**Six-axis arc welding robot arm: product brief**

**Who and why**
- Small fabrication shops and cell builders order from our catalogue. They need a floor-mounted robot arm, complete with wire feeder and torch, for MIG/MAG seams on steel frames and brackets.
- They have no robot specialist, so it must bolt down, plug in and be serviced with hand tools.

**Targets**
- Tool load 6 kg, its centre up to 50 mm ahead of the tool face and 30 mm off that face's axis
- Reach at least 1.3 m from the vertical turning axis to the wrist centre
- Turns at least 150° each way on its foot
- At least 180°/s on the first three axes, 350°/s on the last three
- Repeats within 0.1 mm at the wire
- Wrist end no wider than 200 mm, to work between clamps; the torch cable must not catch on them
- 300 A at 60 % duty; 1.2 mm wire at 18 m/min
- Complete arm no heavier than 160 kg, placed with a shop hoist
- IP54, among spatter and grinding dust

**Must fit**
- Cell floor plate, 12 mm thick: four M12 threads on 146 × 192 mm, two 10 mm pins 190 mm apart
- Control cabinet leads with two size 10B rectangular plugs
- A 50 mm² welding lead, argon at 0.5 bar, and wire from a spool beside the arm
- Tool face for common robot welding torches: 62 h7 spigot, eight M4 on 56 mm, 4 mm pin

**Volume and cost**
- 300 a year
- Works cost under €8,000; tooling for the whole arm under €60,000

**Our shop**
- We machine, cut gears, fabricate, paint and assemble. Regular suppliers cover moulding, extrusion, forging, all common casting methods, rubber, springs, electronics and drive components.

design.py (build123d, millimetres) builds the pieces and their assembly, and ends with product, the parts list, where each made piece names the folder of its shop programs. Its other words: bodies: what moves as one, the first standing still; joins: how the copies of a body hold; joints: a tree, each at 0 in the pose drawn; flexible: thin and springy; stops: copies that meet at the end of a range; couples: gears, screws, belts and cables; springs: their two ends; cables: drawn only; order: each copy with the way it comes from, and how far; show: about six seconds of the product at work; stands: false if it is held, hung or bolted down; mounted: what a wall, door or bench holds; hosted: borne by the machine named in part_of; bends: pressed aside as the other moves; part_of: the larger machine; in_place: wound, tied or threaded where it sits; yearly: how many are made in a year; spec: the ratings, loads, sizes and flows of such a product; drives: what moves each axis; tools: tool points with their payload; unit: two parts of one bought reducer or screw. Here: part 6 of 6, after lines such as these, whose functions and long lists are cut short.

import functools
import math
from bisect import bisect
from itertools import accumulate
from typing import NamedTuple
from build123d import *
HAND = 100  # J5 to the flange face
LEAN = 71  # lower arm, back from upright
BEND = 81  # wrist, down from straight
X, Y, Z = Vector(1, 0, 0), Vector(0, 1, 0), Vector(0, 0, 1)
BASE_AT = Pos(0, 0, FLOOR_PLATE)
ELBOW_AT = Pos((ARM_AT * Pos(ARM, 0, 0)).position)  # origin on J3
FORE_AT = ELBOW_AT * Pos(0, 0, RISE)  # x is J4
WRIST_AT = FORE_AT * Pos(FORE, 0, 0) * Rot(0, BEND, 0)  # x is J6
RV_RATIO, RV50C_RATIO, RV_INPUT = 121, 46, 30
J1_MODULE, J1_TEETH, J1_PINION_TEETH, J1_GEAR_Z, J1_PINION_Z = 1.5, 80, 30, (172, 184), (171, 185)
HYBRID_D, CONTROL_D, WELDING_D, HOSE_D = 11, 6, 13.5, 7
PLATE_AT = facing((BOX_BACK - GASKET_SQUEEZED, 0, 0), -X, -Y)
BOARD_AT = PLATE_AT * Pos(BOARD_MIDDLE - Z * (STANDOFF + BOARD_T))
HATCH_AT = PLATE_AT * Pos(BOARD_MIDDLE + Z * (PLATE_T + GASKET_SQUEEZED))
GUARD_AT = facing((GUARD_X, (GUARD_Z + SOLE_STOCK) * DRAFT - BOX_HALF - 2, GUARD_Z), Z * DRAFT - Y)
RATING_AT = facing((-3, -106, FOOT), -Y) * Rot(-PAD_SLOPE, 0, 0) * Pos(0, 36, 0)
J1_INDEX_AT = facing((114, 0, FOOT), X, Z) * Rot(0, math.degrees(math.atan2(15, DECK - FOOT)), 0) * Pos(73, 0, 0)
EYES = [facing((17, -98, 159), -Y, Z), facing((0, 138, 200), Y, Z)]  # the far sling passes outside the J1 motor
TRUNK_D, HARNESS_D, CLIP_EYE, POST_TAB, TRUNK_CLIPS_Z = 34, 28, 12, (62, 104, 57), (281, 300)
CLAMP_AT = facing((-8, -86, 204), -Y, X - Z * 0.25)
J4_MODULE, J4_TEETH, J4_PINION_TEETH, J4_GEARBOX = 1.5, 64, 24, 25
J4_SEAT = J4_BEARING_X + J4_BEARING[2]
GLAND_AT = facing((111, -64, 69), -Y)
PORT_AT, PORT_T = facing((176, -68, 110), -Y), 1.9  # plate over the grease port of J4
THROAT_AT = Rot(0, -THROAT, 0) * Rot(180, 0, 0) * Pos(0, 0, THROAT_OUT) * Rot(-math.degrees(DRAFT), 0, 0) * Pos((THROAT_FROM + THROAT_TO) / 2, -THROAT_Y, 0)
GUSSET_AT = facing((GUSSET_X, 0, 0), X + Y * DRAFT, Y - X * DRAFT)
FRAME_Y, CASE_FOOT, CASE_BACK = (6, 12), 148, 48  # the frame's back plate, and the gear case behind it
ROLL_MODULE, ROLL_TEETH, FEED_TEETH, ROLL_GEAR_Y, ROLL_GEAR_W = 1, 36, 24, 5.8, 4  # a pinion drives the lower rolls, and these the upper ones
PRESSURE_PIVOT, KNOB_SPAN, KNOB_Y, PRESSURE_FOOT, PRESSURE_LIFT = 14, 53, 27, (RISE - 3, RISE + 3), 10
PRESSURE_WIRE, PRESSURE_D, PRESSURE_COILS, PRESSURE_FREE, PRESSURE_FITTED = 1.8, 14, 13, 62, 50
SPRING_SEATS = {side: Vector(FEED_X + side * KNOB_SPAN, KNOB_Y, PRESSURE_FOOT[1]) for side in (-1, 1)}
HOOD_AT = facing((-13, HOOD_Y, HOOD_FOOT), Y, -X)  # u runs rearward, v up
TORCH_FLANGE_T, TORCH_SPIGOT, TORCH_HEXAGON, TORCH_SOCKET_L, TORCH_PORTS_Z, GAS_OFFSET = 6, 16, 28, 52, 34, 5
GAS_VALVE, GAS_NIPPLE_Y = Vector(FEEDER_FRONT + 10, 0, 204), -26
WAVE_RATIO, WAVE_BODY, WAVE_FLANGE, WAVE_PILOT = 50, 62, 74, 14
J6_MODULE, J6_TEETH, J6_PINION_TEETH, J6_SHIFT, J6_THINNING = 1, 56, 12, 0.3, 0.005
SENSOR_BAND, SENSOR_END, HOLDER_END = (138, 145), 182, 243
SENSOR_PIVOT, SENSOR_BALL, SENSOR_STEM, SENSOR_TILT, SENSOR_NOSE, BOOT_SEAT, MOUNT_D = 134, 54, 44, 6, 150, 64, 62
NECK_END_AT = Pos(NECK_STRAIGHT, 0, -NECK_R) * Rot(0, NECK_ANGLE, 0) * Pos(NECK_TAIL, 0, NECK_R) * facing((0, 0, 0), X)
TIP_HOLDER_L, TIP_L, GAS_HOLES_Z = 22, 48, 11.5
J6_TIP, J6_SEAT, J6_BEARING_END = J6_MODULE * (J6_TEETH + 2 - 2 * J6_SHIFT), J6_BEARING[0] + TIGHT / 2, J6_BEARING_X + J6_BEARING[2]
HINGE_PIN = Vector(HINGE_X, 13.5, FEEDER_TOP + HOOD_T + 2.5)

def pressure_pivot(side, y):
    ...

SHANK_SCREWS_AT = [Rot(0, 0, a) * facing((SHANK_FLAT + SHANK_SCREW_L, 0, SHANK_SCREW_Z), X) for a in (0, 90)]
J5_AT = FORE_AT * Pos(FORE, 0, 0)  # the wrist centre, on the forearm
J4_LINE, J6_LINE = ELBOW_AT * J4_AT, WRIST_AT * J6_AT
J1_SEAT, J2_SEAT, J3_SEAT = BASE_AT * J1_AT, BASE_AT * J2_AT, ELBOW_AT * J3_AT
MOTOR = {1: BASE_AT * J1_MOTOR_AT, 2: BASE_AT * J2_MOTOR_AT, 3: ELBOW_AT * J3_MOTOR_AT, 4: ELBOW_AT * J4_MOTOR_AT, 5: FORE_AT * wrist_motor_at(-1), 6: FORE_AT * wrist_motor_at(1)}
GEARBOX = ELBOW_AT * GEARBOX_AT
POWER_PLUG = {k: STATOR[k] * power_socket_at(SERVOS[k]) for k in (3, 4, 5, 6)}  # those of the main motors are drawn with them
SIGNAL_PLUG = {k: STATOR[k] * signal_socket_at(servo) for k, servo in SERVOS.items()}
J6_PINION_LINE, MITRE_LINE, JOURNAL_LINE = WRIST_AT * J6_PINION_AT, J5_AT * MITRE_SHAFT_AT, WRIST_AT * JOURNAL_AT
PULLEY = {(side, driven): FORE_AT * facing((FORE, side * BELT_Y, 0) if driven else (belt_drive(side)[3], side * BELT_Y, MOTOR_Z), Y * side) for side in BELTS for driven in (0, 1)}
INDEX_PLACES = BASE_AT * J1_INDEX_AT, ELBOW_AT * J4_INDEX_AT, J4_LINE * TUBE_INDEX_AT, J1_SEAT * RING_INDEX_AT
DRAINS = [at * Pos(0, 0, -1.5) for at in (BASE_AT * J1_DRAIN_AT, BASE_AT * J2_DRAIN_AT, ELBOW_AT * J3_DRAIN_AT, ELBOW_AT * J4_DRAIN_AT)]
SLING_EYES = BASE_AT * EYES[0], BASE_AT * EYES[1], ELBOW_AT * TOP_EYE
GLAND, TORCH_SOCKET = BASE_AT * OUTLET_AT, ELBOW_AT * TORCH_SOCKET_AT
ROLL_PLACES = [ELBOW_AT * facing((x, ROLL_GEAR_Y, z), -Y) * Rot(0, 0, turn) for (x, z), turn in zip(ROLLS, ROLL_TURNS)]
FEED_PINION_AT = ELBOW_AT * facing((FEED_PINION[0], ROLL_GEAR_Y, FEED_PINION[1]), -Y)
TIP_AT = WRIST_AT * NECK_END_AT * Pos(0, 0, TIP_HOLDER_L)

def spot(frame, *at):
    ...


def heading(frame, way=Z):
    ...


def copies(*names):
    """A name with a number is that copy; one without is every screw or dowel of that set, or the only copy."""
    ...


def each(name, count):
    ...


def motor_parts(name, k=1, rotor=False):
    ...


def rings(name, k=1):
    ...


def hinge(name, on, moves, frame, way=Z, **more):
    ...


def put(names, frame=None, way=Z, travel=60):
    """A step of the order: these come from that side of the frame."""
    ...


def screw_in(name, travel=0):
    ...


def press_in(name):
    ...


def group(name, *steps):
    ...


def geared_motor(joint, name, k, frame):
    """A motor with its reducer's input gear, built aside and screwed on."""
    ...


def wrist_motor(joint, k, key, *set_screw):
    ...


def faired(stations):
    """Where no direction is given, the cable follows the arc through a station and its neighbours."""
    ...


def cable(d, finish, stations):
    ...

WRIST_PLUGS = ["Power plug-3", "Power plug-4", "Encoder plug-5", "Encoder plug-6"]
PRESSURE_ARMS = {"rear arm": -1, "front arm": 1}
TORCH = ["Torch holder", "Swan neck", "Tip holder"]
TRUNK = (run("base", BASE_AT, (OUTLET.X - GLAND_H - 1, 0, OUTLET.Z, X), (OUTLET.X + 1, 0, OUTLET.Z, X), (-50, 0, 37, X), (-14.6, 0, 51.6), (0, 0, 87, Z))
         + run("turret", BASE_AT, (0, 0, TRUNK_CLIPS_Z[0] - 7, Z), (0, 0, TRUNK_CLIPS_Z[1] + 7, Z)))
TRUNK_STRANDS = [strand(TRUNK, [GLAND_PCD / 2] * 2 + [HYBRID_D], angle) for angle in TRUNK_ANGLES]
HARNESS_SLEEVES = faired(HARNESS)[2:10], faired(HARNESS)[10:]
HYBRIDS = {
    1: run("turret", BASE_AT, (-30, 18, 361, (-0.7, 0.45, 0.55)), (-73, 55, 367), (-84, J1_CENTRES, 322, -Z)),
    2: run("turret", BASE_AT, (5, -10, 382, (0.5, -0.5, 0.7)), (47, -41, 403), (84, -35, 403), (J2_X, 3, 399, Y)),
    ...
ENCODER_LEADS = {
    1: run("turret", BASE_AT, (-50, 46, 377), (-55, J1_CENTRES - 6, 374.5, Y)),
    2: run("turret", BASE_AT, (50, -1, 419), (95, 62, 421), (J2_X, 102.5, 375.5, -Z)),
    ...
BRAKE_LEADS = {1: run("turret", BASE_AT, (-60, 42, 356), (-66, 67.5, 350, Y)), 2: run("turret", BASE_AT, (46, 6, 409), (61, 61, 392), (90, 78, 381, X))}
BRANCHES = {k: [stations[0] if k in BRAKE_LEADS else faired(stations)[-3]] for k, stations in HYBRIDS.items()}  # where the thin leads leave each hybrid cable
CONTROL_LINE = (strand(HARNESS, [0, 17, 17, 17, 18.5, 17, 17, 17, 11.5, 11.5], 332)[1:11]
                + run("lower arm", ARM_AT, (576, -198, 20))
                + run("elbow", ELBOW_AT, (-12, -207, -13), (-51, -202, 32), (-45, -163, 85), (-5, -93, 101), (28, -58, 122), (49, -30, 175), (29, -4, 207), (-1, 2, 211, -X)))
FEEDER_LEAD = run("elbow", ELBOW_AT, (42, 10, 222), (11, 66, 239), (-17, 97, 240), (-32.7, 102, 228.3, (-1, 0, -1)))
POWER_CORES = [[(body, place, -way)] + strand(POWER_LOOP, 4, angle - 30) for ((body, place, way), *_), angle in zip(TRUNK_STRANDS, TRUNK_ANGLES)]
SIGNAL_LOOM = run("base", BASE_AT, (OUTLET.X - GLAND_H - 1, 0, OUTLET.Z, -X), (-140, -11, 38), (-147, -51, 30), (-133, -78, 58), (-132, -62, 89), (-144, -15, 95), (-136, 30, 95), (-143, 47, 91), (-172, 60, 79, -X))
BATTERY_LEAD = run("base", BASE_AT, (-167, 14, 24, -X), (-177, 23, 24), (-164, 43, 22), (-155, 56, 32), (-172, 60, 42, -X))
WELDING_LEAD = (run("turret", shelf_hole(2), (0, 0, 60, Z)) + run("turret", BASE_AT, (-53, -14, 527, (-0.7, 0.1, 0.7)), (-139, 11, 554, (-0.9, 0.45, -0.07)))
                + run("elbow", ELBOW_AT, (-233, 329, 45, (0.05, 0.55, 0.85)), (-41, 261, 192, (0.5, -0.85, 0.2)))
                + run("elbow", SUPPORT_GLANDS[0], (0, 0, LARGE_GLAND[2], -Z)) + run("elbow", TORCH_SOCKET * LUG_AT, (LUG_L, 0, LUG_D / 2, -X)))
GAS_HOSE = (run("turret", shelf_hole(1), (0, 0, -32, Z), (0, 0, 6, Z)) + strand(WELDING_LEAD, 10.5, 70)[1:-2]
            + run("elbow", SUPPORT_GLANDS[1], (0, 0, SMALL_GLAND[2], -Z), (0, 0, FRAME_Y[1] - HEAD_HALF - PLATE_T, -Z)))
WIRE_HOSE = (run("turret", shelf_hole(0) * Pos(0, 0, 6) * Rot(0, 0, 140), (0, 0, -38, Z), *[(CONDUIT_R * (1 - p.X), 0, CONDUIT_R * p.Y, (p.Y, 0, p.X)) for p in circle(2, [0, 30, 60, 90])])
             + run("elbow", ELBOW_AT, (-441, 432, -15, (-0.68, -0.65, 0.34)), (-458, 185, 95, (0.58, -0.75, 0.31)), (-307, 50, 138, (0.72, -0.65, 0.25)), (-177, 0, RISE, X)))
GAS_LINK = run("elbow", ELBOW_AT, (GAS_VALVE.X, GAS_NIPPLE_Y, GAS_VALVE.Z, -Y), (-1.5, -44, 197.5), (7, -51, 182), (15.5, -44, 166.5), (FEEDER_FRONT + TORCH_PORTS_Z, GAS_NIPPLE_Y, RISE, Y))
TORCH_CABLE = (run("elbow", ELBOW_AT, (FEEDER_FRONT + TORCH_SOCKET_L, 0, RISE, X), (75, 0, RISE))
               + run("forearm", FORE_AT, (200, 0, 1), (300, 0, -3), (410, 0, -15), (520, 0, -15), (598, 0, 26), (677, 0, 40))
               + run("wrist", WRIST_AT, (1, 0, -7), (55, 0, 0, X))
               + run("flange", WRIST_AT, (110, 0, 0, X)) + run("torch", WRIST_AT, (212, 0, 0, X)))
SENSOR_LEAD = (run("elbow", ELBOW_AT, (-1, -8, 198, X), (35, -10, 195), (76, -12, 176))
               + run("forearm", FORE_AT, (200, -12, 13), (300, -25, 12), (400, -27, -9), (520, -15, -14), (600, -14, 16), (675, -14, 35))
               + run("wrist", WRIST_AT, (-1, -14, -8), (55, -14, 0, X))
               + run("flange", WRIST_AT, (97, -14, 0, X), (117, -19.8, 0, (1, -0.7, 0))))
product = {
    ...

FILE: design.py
    "joints": [
        hinge("J1", "base", "turret", J1_SEAT, range=[-170, 170]),
        hinge("J2", "turret", "lower arm", J2_SEAT, range=[LEAN - 90, LEAN + 155]),
        hinge("J3", "lower arm", "elbow", J3_SEAT, range=[-LEAN - 150, 80 - LEAN]),
        hinge("J4", "elbow", "forearm", J4_LINE * Pos(0, 0, J4_SEAT), range=[-190, 190]),
        hinge("J5", "forearm", "wrist", J5_AT, Y, range=[-BEND - 110, 135 - BEND]),
        hinge("J6", "wrist", "flange", J6_LINE * Pos(0, 0, J6_BEARING_END), range=[-210, 210]),
        hinge("J1 centre gear", "turret", "J1 centre gear", J1_SEAT),
        hinge("J1 rotor", "turret", "J1 rotor", MOTOR[1], -Z),
        hinge("J2 rotor", "turret", "J2 rotor", MOTOR[2], -Z),
        hinge("J3 rotor", "elbow", "J3 rotor", MOTOR[3], -Z),
        hinge("J4 pinion", "elbow", "J4 pinion", GEARBOX),
        hinge("J4 rotor", "elbow", "J4 rotor", MOTOR[4]),
        hinge("J5 input", "forearm", "J5 input", PULLEY[-1, 1], -Z),
        hinge("J5 rotor", "forearm", "J5 rotor", MOTOR[5], -Z),
        hinge("J6 pinion", "wrist", "J6 pinion", J6_PINION_LINE),
        hinge("mitre shaft", "wrist", "mitre shaft", MITRE_LINE),
        hinge("J6 rotor", "forearm", "J6 rotor", MOTOR[6]),
        hinge("hood", "elbow", "hood", ELBOW_AT * Pos(HINGE_PIN), -X, range=[0, 90], holds_by=copies("Hinge fixed leaf", "Hinge moving leaf")),
        hinge("wire feed", "elbow", "feed pinion", FEED_PINION_AT, -Z),
        *[hinge(arm, "elbow", arm, ELBOW_AT * Pos(pressure_pivot(side, FRAME_Y[1])), Y, range=sorted((0, -side * PRESSURE_LIFT))) for arm, side in PRESSURE_ARMS.items()],
        *[hinge(f"roll {k}", on, f"roll {k}", place, -Z) for k, (on, place) in enumerate(zip(("elbow", "rear arm", "elbow", "front arm"), ROLL_PLACES), 1)],
        {**hinge("collision", "flange", "torch", J6_LINE * Pos(0, 0, SENSOR_PIVOT), holds_by=copies("Sensor body", "Sensor mount")), "type": "ball", "range": [-SENSOR_TILT, SENSOR_TILT]},
    ],
    "stops": [{"joint": arm, "at": at, "between": [f"{arm.split()[0].title()} pressure arm-1", "Feeder body-1"]} for arm, side in PRESSURE_ARMS.items() for at in (0, -side * PRESSURE_LIFT)],
    "springs": [{"copy": f"Pressure spring-{k}", "from": [arm, spot(ELBOW_AT, SPRING_SEATS[side])], "to": ["elbow", spot(ELBOW_AT, SPRING_SEATS[side] + Z * PRESSURE_FITTED)]} for k, (arm, side) in enumerate(PRESSURE_ARMS.items(), 1)],
    "bends": [copies("Sensor boot", "Sensor mount"), copies("Sensor boot", "Torch holder")],
    "couples": [
        {"follows": "J1 centre gear", "drive": "J1", "ratio": -RV50C_RATIO, "between": copies("J1 centre gear", "J1 reducer output"), "unit": True},
        {"follows": "J1 rotor", "drive": "J1 centre gear", "ratio": -J1_TEETH / J1_PINION_TEETH, "between": copies("J1 input gear", "J1 centre gear")},
        {"follows": "J2 rotor", "drive": "J2", "ratio": RV_RATIO, "between": copies("J2 input gear", "J2 reducer output"), "unit": True},
        {"follows": "J3 rotor", "drive": "J3", "ratio": -RV_RATIO, "between": copies("J3 input gear", "J3 reducer output"), "unit": True},
        {"follows": "J4 pinion", "drive": "J4", "ratio": -J4_TEETH / J4_PINION_TEETH, "between": copies("J4 pinion", "J4 shaft")},
        {"follows": "J4 rotor", "drive": "J4 pinion", "ratio": J4_GEARBOX, "between": copies("J4 gearbox input", "J4 gearbox output"), "unit": True},
        {"follows": "J5 input", "drive": "J5", "ratio": -WAVE_RATIO, "between": copies("J5 wave generator", "J5 reducer output"), "unit": True},
        {"follows": "J5 rotor", "drive": "J5 input", "between": copies("J5 motor pulley", "J5 pulley"), "belt": "J5 belt-1"},
        {"follows": "J6 pinion", "drive": "J6", "ratio": -J6_TEETH / J6_PINION_TEETH, "between": copies("J6 pinion", "Tool flange")},
        {"follows": "mitre shaft", "drive": "J6 pinion", "ratio": -1, "between": ["Mitre gear-1", "Mitre gear-2"]},
        {"follows": "J6 rotor", "drive": "mitre shaft", "between": copies("J6 motor pulley", "J6 pulley"), "belt": "J6 belt-1"},
        *[{"follows": f"roll {k}", "drive": "wire feed", "ratio": -FEED_TEETH / ROLL_TEETH, "between": [f"Roll gear-{k}", "Feed pinion-1"]} for k in (1, 3)],
        *[{"follows": f"roll {k}", "drive": f"roll {k - 1}", "ratio": -1, "between": [f"Roll gear-{k}", f"Roll gear-{k - 1}"]} for k in (2, 4)],
    ],
    "drives": [
        {"joint": "J1", "by": ["Main motor stator-1", "Main motor rotor-1"], "rated": 460, "peak": 1225, "speed": 230, "brake": True},  # the peak is that of the hollow reducer
        {"joint": "J2", "by": ["Main motor stator-2", "Main motor rotor-2"], "rated": 460, "peak": 1380, "speed": 200, "brake": True},
        {"joint": "J3", "by": ["J3 motor stator-1", "J3 motor rotor-1"], "rated": 167, "peak": 412, "speed": 230, "brake": True},
        {"joint": "J4", "by": ["J4 motor stator-1", "J4 motor rotor-1"], "rated": 36, "peak": 100, "speed": 430, "brake": True},
        {"joint": "J5", "by": ["Wrist motor stator-1", "Wrist motor rotor-1"], "rated": 16, "peak": 34, "speed": 430, "brake": True},
        {"joint": "J6", "by": ["Wrist motor stator-2", "Wrist motor rotor-2"], "rated": 5.3, "peak": 8, "speed": 630, "brake": True, "with": "J5"},  # the controller limits its peak for the sake of the pinion
        {"joint": "wire feed", "by": ["Feeder motor-1", "Feed pinion-1"], "rated": 1.45, "peak": 2.9, "speed": 1780},  # 120 N on the wire, 22 m a minute
    ],
    "tools": [{"on": "Tool flange-1", "at": spot(J6_LINE, 0, 0, HAND), "payload_kg": 6}],
    # The cabinet (left out) feeds the two base sockets: six servo channels, a 24 V 6 A rail, and a two-channel stop circuit that takes the torque off all drives and drops the brakes.
    # Motors, 200 V three-phase and earth: J1 and J2 8 A (24 A peak) on 1.5 mm2; J3 4.5 A (13.5), J4 1.6 A (4.8), J5 and J6 1 A (3) on 0.75 mm2; one hybrid cable each, from its own channel by the near socket,
    # where J1 to J3 take the nine 40 A contacts and J4 to J6 nine of the twelve 10 A ones.
    # Brakes, 24 V, 0.3 to 0.8 A: a pair in each hybrid cable, from the cabinet's brake relays by twelve 10 A contacts of the far socket and the signal loom.
    # Encoders, 5 V 0.15 A and serial data: a screened branch of each hybrid cable, by the signal loom to 24 contacts of the far socket; there the battery board joins, and holds their count at 3.6 V while the cabinet is off.
    # Feeder motor (24 V 4 A), gas valve (24 V 0.3 A) and collision sensor (24 V break contact, in the stop circuit): the black control line, from the welder interface by six 10 A contacts of the far socket.
    # Welding current, 350 A at 60 % duty, on 50 mm2: from the coupling on the turret to the lug on the torch socket, which is insulated from the feeder, as the feeder is from the arm.
    # Gas goes by its hose to the valve and by a short one to the torch socket; current, gas and wire go on through the torch cable.
    # The supply from the power source to the turret's bracket and the return lead belong to the cell. Ties are not drawn
    "cables": [
        *[cable(HYBRID_D, "#b9bec8 plastic", trunk + stations) for trunk, stations in zip(TRUNK_STRANDS, HYBRIDS.values())],
        *[cable(4, "black rubber", BRANCHES[k] + stations) for leads in (ENCODER_LEADS, BRAKE_LEADS) for k, stations in leads.items()],
        *[cable(HARNESS_D - 1, "#b9bec8 fabric", stations) for stations in HARNESS_SLEEVES],
        cable(CONTROL_D, "black rubber", TRUNK + CONTROL_LINE),
        cable(4, "black rubber", faired(CONTROL_LINE)[-3:-2] + FEEDER_LEAD),
        cable(3, "black rubber", SENSOR_LEAD),
        cable(7, "black rubber", SIGNAL_LOOM),
        cable(2, "black rubber", BATTERY_LEAD),
        cable(WELDING_D, "black rubber", WELDING_LEAD),
        cable(HOSE_D, "black rubber", WIRE_HOSE),
        cable(HOSE_D, "black rubber", GAS_HOSE),
        cable(20, "black rubber", TORCH_CABLE),
        cable(6, "black rubber", GAS_LINK),
        *[cable(4, "black rubber", stations) for stations in POWER_CORES],
    ],
    "order": [
        put("Base"),
        put("Rating plate", RATING_AT), put("Index plate-1", J1_INDEX_AT), screw_in("Base index screw"), put("Grease plug-1", DRAINS[0]), put(["Earth washer", "Stop pin"], BASE_AT), screw_in("Earth screw"),
        put("Stop sleeve", BASE_AT), put("Gland insert", GLAND, Z, 90), put("Harness gland", GLAND, Z, 90), screw_in("Gland screw", 90),
        group("turret", put("Turret"), put("Grease plug-2", DRAINS[1]), press_in("Stop dowel"), put("J1 seal", BASE_AT, -Z),
              group("J1 ring", put("J1 ring"), put("Gear room O-ring", BASE_AT, Z, 15), put("Index plate-4", INDEX_PLACES[3]), screw_in("Ring index screw")), put("@J1 ring", BASE_AT, -Z),
              group("J1 reducer", put(["J1 reducer case", "J1 reducer output", "J1 centre gear"]), put("Large O-ring-1", BASE_AT, Z, 90), press_in("J1 dowel"), put(each("Crank O-ring", 3), J1_SEAT, -Z, 10)),
              put("@J1 reducer", BASE_AT, -Z, 100), screw_in("J1 case screw"),
              group("J2 reducer", put(["J2 reducer case", "J2 reducer output"]), put("Large O-ring-2", J2_SEAT), press_in("J2 dowel"), put(each("Crank O-ring", 6)[3:], J2_SEAT, -Z, 10)),
              put("@J2 reducer", J2_SEAT, -Z), screw_in("J2 case screw")),
        put("@turret", BASE_AT), screw_in("J1 output screw", 100),
        *[{"put": copies("Anchor screw")[k::2], "path": [[0, 0, 50], [0, side * 120, 0]]} for k, side in enumerate((-1, 1))],
        put("Grease nipple-3", BASE_AT), *geared_motor("J1", "Main motor", 1, MOTOR[1]),
        *geared_motor("J2", "Main motor", 2, MOTOR[2]), *[put(f"Encoder plug-{k}", SIGNAL_PLUG[k], Z, 20) for k in (1, 2)],
        put("J1 stop", BASE_AT, X, 30), screw_in("Stop screw"), put("Eye bolt-1", EYES[0]), put("Eye bolt-2", EYES[1]),
        group("lead bracket", put("Lead bracket"), put("Lead coupling", BASE_AT), put([*each("Hose gland", 2), "Coupling nut"], BASE_AT, -Z, 30), put(each("Hose gland nut", 2), BASE_AT, Z, 70)),
        put("@lead bracket", BASE_AT), screw_in("Lead bracket screw"), {"put": each("Trunk clip", 2), "path": [[-15, -12, 0], [0, 0, 60], [0, -200, 0]]}, screw_in("Trunk clip screw", 200),
        put("Conduit clip", CLAMP_AT), screw_in("Clip screw"),
        put("Lower arm", J2_SEAT, -Z), screw_in("J2 output screw", 90), put(each("Grease nipple", 2), J2_SEAT, -Z), screw_in("Spare screw"),
        group("elbow", put("Elbow"), put("Index plate-2", INDEX_PLACES[1]), screw_in("Elbow index screw"), put("Grease plug-3", DRAINS[2]), put("Grease plug-4", DRAINS[3]), put("Eye bolt-3", SLING_EYES[2]), press_in("Gear cover dowel"),
              group("J3 reducer", put(["J3 reducer case", "J3 reducer output"]), put("Small O-ring", J3_SEAT), press_in("J3 dowel"), put(each("J3 crank O-ring", 3), J3_SEAT, -Z, 10)),
              put("@J3 reducer", J3_SEAT, -Z), screw_in("J3 case screw"),
              *geared_motor("J3", "J3 motor", 1, MOTOR[3]),
              put(rings("J4 bearing"), J4_LINE), put("J4 retainer", J4_LINE), screw_in("Retainer screw"), put("J4 front seal", J4_LINE),
              group("J4 shaft", put("J4 shaft"), press_in("Spring pin"), press_in("Tube dowel"),
                    group("split gear", put("J4 split gear"), put(each("Gear spring", 4), J4_LINE, Z, 15)), put("@split gear", J4_LINE, -Z, 30), put("Gear circlip", J4_LINE, -Z, 20)),
              group("tube", put("Forearm tube"), put("Wear sleeve", J4_LINE, -Z, 20), press_in("Fork dowel"), put("Index plate-3", INDEX_PLACES[2]), screw_in("Tube index screw")),
              put("@J4 shaft", J4_LINE, -Z, 130), put("@tube", J4_LINE), screw_in("Tube screw", 200),
              group("J4 drive", put("J4 gear cover"), put("J4 rear seal", J4_LINE), put(["J4 gearbox housing", "J4 gearbox input", "J4 gearbox output"], J4_LINE, -Z), screw_in("Gearbox screw"),
                    put("J4 pinion", J4_LINE), put("Pinion washer", J4_LINE), screw_in("Pinion screw")),
              put("@J4 drive", J4_LINE, -Z), screw_in("Gear cover screw", 100), put(motor_parts("J4 motor", 1, True), J4_LINE, -Z), screw_in("J4 motor screw", 130),
              put("Conduit flange", GLAND_AT), screw_in("Conduit flange screw"), put("Port plate", PORT_AT), screw_in("Port plate screw"), put("Lead hanger", GUSSET_AT, -Y), screw_in("Hanger screw"),
              put("Neck cover", THROAT_AT), screw_in("Neck cover screw"),
              *[put(f"Power plug-{k - 2}", POWER_PLUG[k], Z, 20) for k in (3, 4)], *[put(f"Encoder plug-{k}", SIGNAL_PLUG[k], Z, 20) for k in (3, 4)]),
        put("@elbow", J3_SEAT), screw_in("J3 output screw", 90),
        put("Fork", J4_LINE), screw_in("Fork screw", 70), put(each("Hole plug", 8)[:4], FORE_AT, -Y), put(each("Hole plug", 8)[4:], FORE_AT, Y),
        group("wrist", put("Wrist housing"), put("J6 seal ring", J6_LINE), press_in("Cap dowel")), put("@wrist", FORE_AT, X, 120),
        group("J5 reducer", put(["J5 reducer housing", "J5 reducer output", "J5 wave generator"]), press_in("J5 dowel")), put("@J5 reducer", FORE_AT, -Y), screw_in("J5 case screw"),
        screw_in("J5 output screw", 130), put("Ear plug", JOURNAL_LINE),
        {"put": ["Mitre gear-2"], "path": [heading(J6_LINE, -Z * 10), heading(JOURNAL_LINE, Z * 50)]},
        group("J6 pinion", put("J6 pinion"), *[put(rings("Small bearing", k), J6_LINE, -Z) for k in (3, 2)], put("Pinion sleeve", J6_LINE, -Z), put(rings("Small bearing", 1), J6_LINE, -Z),
              put("Mitre shim-2", J6_LINE, -Z), put("Shaft key-2", J6_PINION_LINE, X, 10)),
        put("@J6 pinion", J6_LINE, Z, 90), put("Mitre set screw-2", JOURNAL_LINE),
        group("flange", put("Tool flange"), put(rings("J6 bearing"), J6_LINE, -Z), put("Flange nut", J6_LINE, -Z), put("J6 seal", J6_LINE, -Z, 15), put("Flange dowel", J6_LINE), put("Bearing cap", J6_LINE)),
        put("@flange", J6_LINE), screw_in("Cap screw"), put(each("Jack screw", 2), WRIST_AT, Z, 40),
        put("J5 seal", JOURNAL_LINE),
        group("journal", put("Wrist journal"), put(rings("J5 bearing"), JOURNAL_LINE, -Z), put(rings("Mitre bearing", 1), JOURNAL_LINE, -Z), put(rings("Mitre bearing", 2), JOURNAL_LINE),
              group("mitre shaft", put("Mitre shaft"), put("Shaft key-1", MITRE_LINE, X, 10), put("Mitre gear-1", JOURNAL_LINE, -Z), put("Mitre set screw-1", MITRE_LINE, X, 30), put("Mitre shim-1", JOURNAL_LINE)),
              put("@mitre shaft", JOURNAL_LINE, -Z), put("Shaft key-3", MITRE_LINE, X, 10)),
        put("@journal", JOURNAL_LINE), screw_in("Journal screw"),
        # Each belt is laid over its pulleys with the motor slid inward, and then tensioned
        *wrist_motor("J5", 1, "Shaft key-4", "J5 set screw-1"), put("Shaft key-5", FORE_AT, X, 10), put("J5 pulley", FORE_AT, -Y), put("J5 set screw-2", FORE_AT, X), put("J5 belt") | {"in_place": "wound"},
        *wrist_motor("J6", 2, "Shaft key-6"), put("J6 pulley", FORE_AT, Y), put("Long set screw", FORE_AT, X), put("J6 belt") | {"in_place": "wound"},
        put(WRIST_PLUGS, FORE_AT, -Z, 90),
        {"put": copies("Motor shield"), "path": [[0, 0, -10], [14, 0, 0], [0, 0, -120]]}, screw_in("Near shield screw", 90), screw_in("Far shield screw", 90),
        put("Near cover", FORE_AT, -Y), screw_in("Near cover screw"), put("Far cover", FORE_AT, Y), screw_in("Far cover screw"),
        group("connector plate", put("Connector plate"), put(["Base socket", "Plug hood"], PLATE_AT), put(["Signal socket", "Signal hood"], PLATE_AT), screw_in("Socket screw"),
              put(each("Standoff", 4), BOARD_AT, -Z), screw_in("Standoff screw"), put("Battery board", BOARD_AT, -Z), screw_in("Board screw")),
        put("Plate gasket", PLATE_AT), put("@connector plate", PLATE_AT), screw_in("Connector plate screw"), put("Hatch gasket", HATCH_AT, Z, 90), put("Battery hatch", HATCH_AT, Z, 90), screw_in("Hatch screw", 90),
        put("Cable guard", GUARD_AT), screw_in("Guard screw"),
        group("feeder", put(["Feeder body", "Feed pinion", "Rear pressure arm", "Front pressure arm"]), put(each("Pressure spring", 2), BASE_AT, Z, 100), put(each("Tension knob", 2), BASE_AT),
              put("Feeder motor", BASE_AT, Y), screw_in("Feeder motor screw", 100), put("Wire inlet", BASE_AT, -X),
              put(["Socket flange", "Torch socket"], BASE_AT, X), screw_in("Socket flange screw", 60), put("Cable lug", BASE_AT, Y), put("Lug washer", BASE_AT), screw_in("Lug screw"), put("Terminal boot", BASE_AT, Y, 70),
              *[step for name in ("Roll gear", "Feed roll")  # the first of each goes round the keeper
                for step in ({"put": [f"{name}-1"], "path": [[0, -16, 0], [-10, 0, 0], [0, -40, 0]]}, *[put(f"{name}-{k}", BASE_AT, -Y) for k in (2, 3, 4)])], screw_in("Roll screw", 50)),
        put("Feeder bracket", BASE_AT), screw_in("Saddle screw"), put("Feeder insulator", BASE_AT), put("@feeder", BASE_AT, Z, 150),
        put(each("Insulating bush", 2), BASE_AT, -Z, 15), put(each("Feeder washer", 2), BASE_AT, -Z, 10), screw_in("Feeder screw"),
        group("lead support", put("Lead support"), put(["Lead gland", "Hose gland-3"], BASE_AT, Y, 20), put(["Lead gland nut", "Hose gland nut-3"], BASE_AT, -Y, 15)), put("@lead support", BASE_AT, Y), screw_in("Support screw"),
        group("hood", put("Feeder hood"), put("Hood pane", HOOD_AT), put("Hood catch", HOOD_AT, -Z), put(["Hinge fixed leaf", "Hinge moving leaf"], BASE_AT), screw_in("Hood screw"), put(each("Hood nut", 2), BASE_AT, -Z, 12)),
        put("@hood", BASE_AT, -Y), screw_in("Hinge screw"),
        put("Cable liner", J6_LINE), put("Insulating adapter", J6_LINE), screw_in("Flange screw"), put(each("Insulating cap", 8), J6_LINE, Z, 15), press_in("Sensor dowel"),
        put(["Sensor body", "Sensor mount"], J6_LINE), screw_in("Sensor screw", 90), put("Sensor band", J6_LINE), put("Sensor boot", J6_LINE), put(TORCH, J6_LINE),
        *[put(f"Torch set screw-{k}", J6_LINE * place, Z, 25) for k, place in enumerate(SHANK_SCREWS_AT, 1)], put("Contact tip", TIP_AT),
        *[put(name) | {"in_place": "wound"} for name in (*each("Sleeve half", 2), "Lower strap", "Upper strap")],  # they are wrapped round the arm
    ],
    "show": [
        {"move": {"J1": -25, "J2": 88, "J3": -62, "J5": -30}, "seconds": 1.5},
        {"move": {"J2": 95, "J3": -64, "J4": 18, "J5": -34, "J6": -110}, "seconds": 0.7},
        *[{"move": {"J1": -25 + 9 * k, "J2": 95 - 2.5 * (2.25 - abs(k - 2.5)), "J3": -64 + 2.5 * (2.25 - abs(k - 2.5)), "J4": 18 - 7 * k + 4 * (-1) ** k, "wire feed": 300 * k}, "seconds": 0.4, "steady": True} for k in range(1, 6)],
        {"move": {"J4": 25, "J5": -48, "J6": 110, "wire feed": 2160}, "seconds": 1},
        {"move": {"J1": 0, "J2": 0, "J3": 0, "J4": 0, "J5": 0, "J6": 0}, "seconds": 1.5},
    ],
    "stands": False,
    "part_of": "welding cell",  # the anchor screws go into its floor plate
    "mounted": ["Base-1", *copies("Anchor screw")],
    "spec": {
        "grams": 138000,
        "ip": 54,
        "loads": [{"on": "Tool flange-1", "newtons": 60}],
        "flows": [
            {"of": "argon", "bar": 0.5, "in": spot(TORCH_SOCKET, GAS_NIPPLE_Y + 2, 0, TORCH_PORTS_Z), "out": spot(TORCH_SOCKET, -GAS_OFFSET, 0, TORCH_SOCKET_L - 2), "bore": 2},  # through the torch socket
            {"of": "argon", "bar": 0.5, "in": spot(WRIST_AT, SENSOR_END + 33, 0, 0), "out": spot(WRIST_AT * NECK_END_AT, 6, 0, GAS_HOLES_Z), "bore": 1.2},  # from the torch cable's end to the gas holes
        ],
    },
}
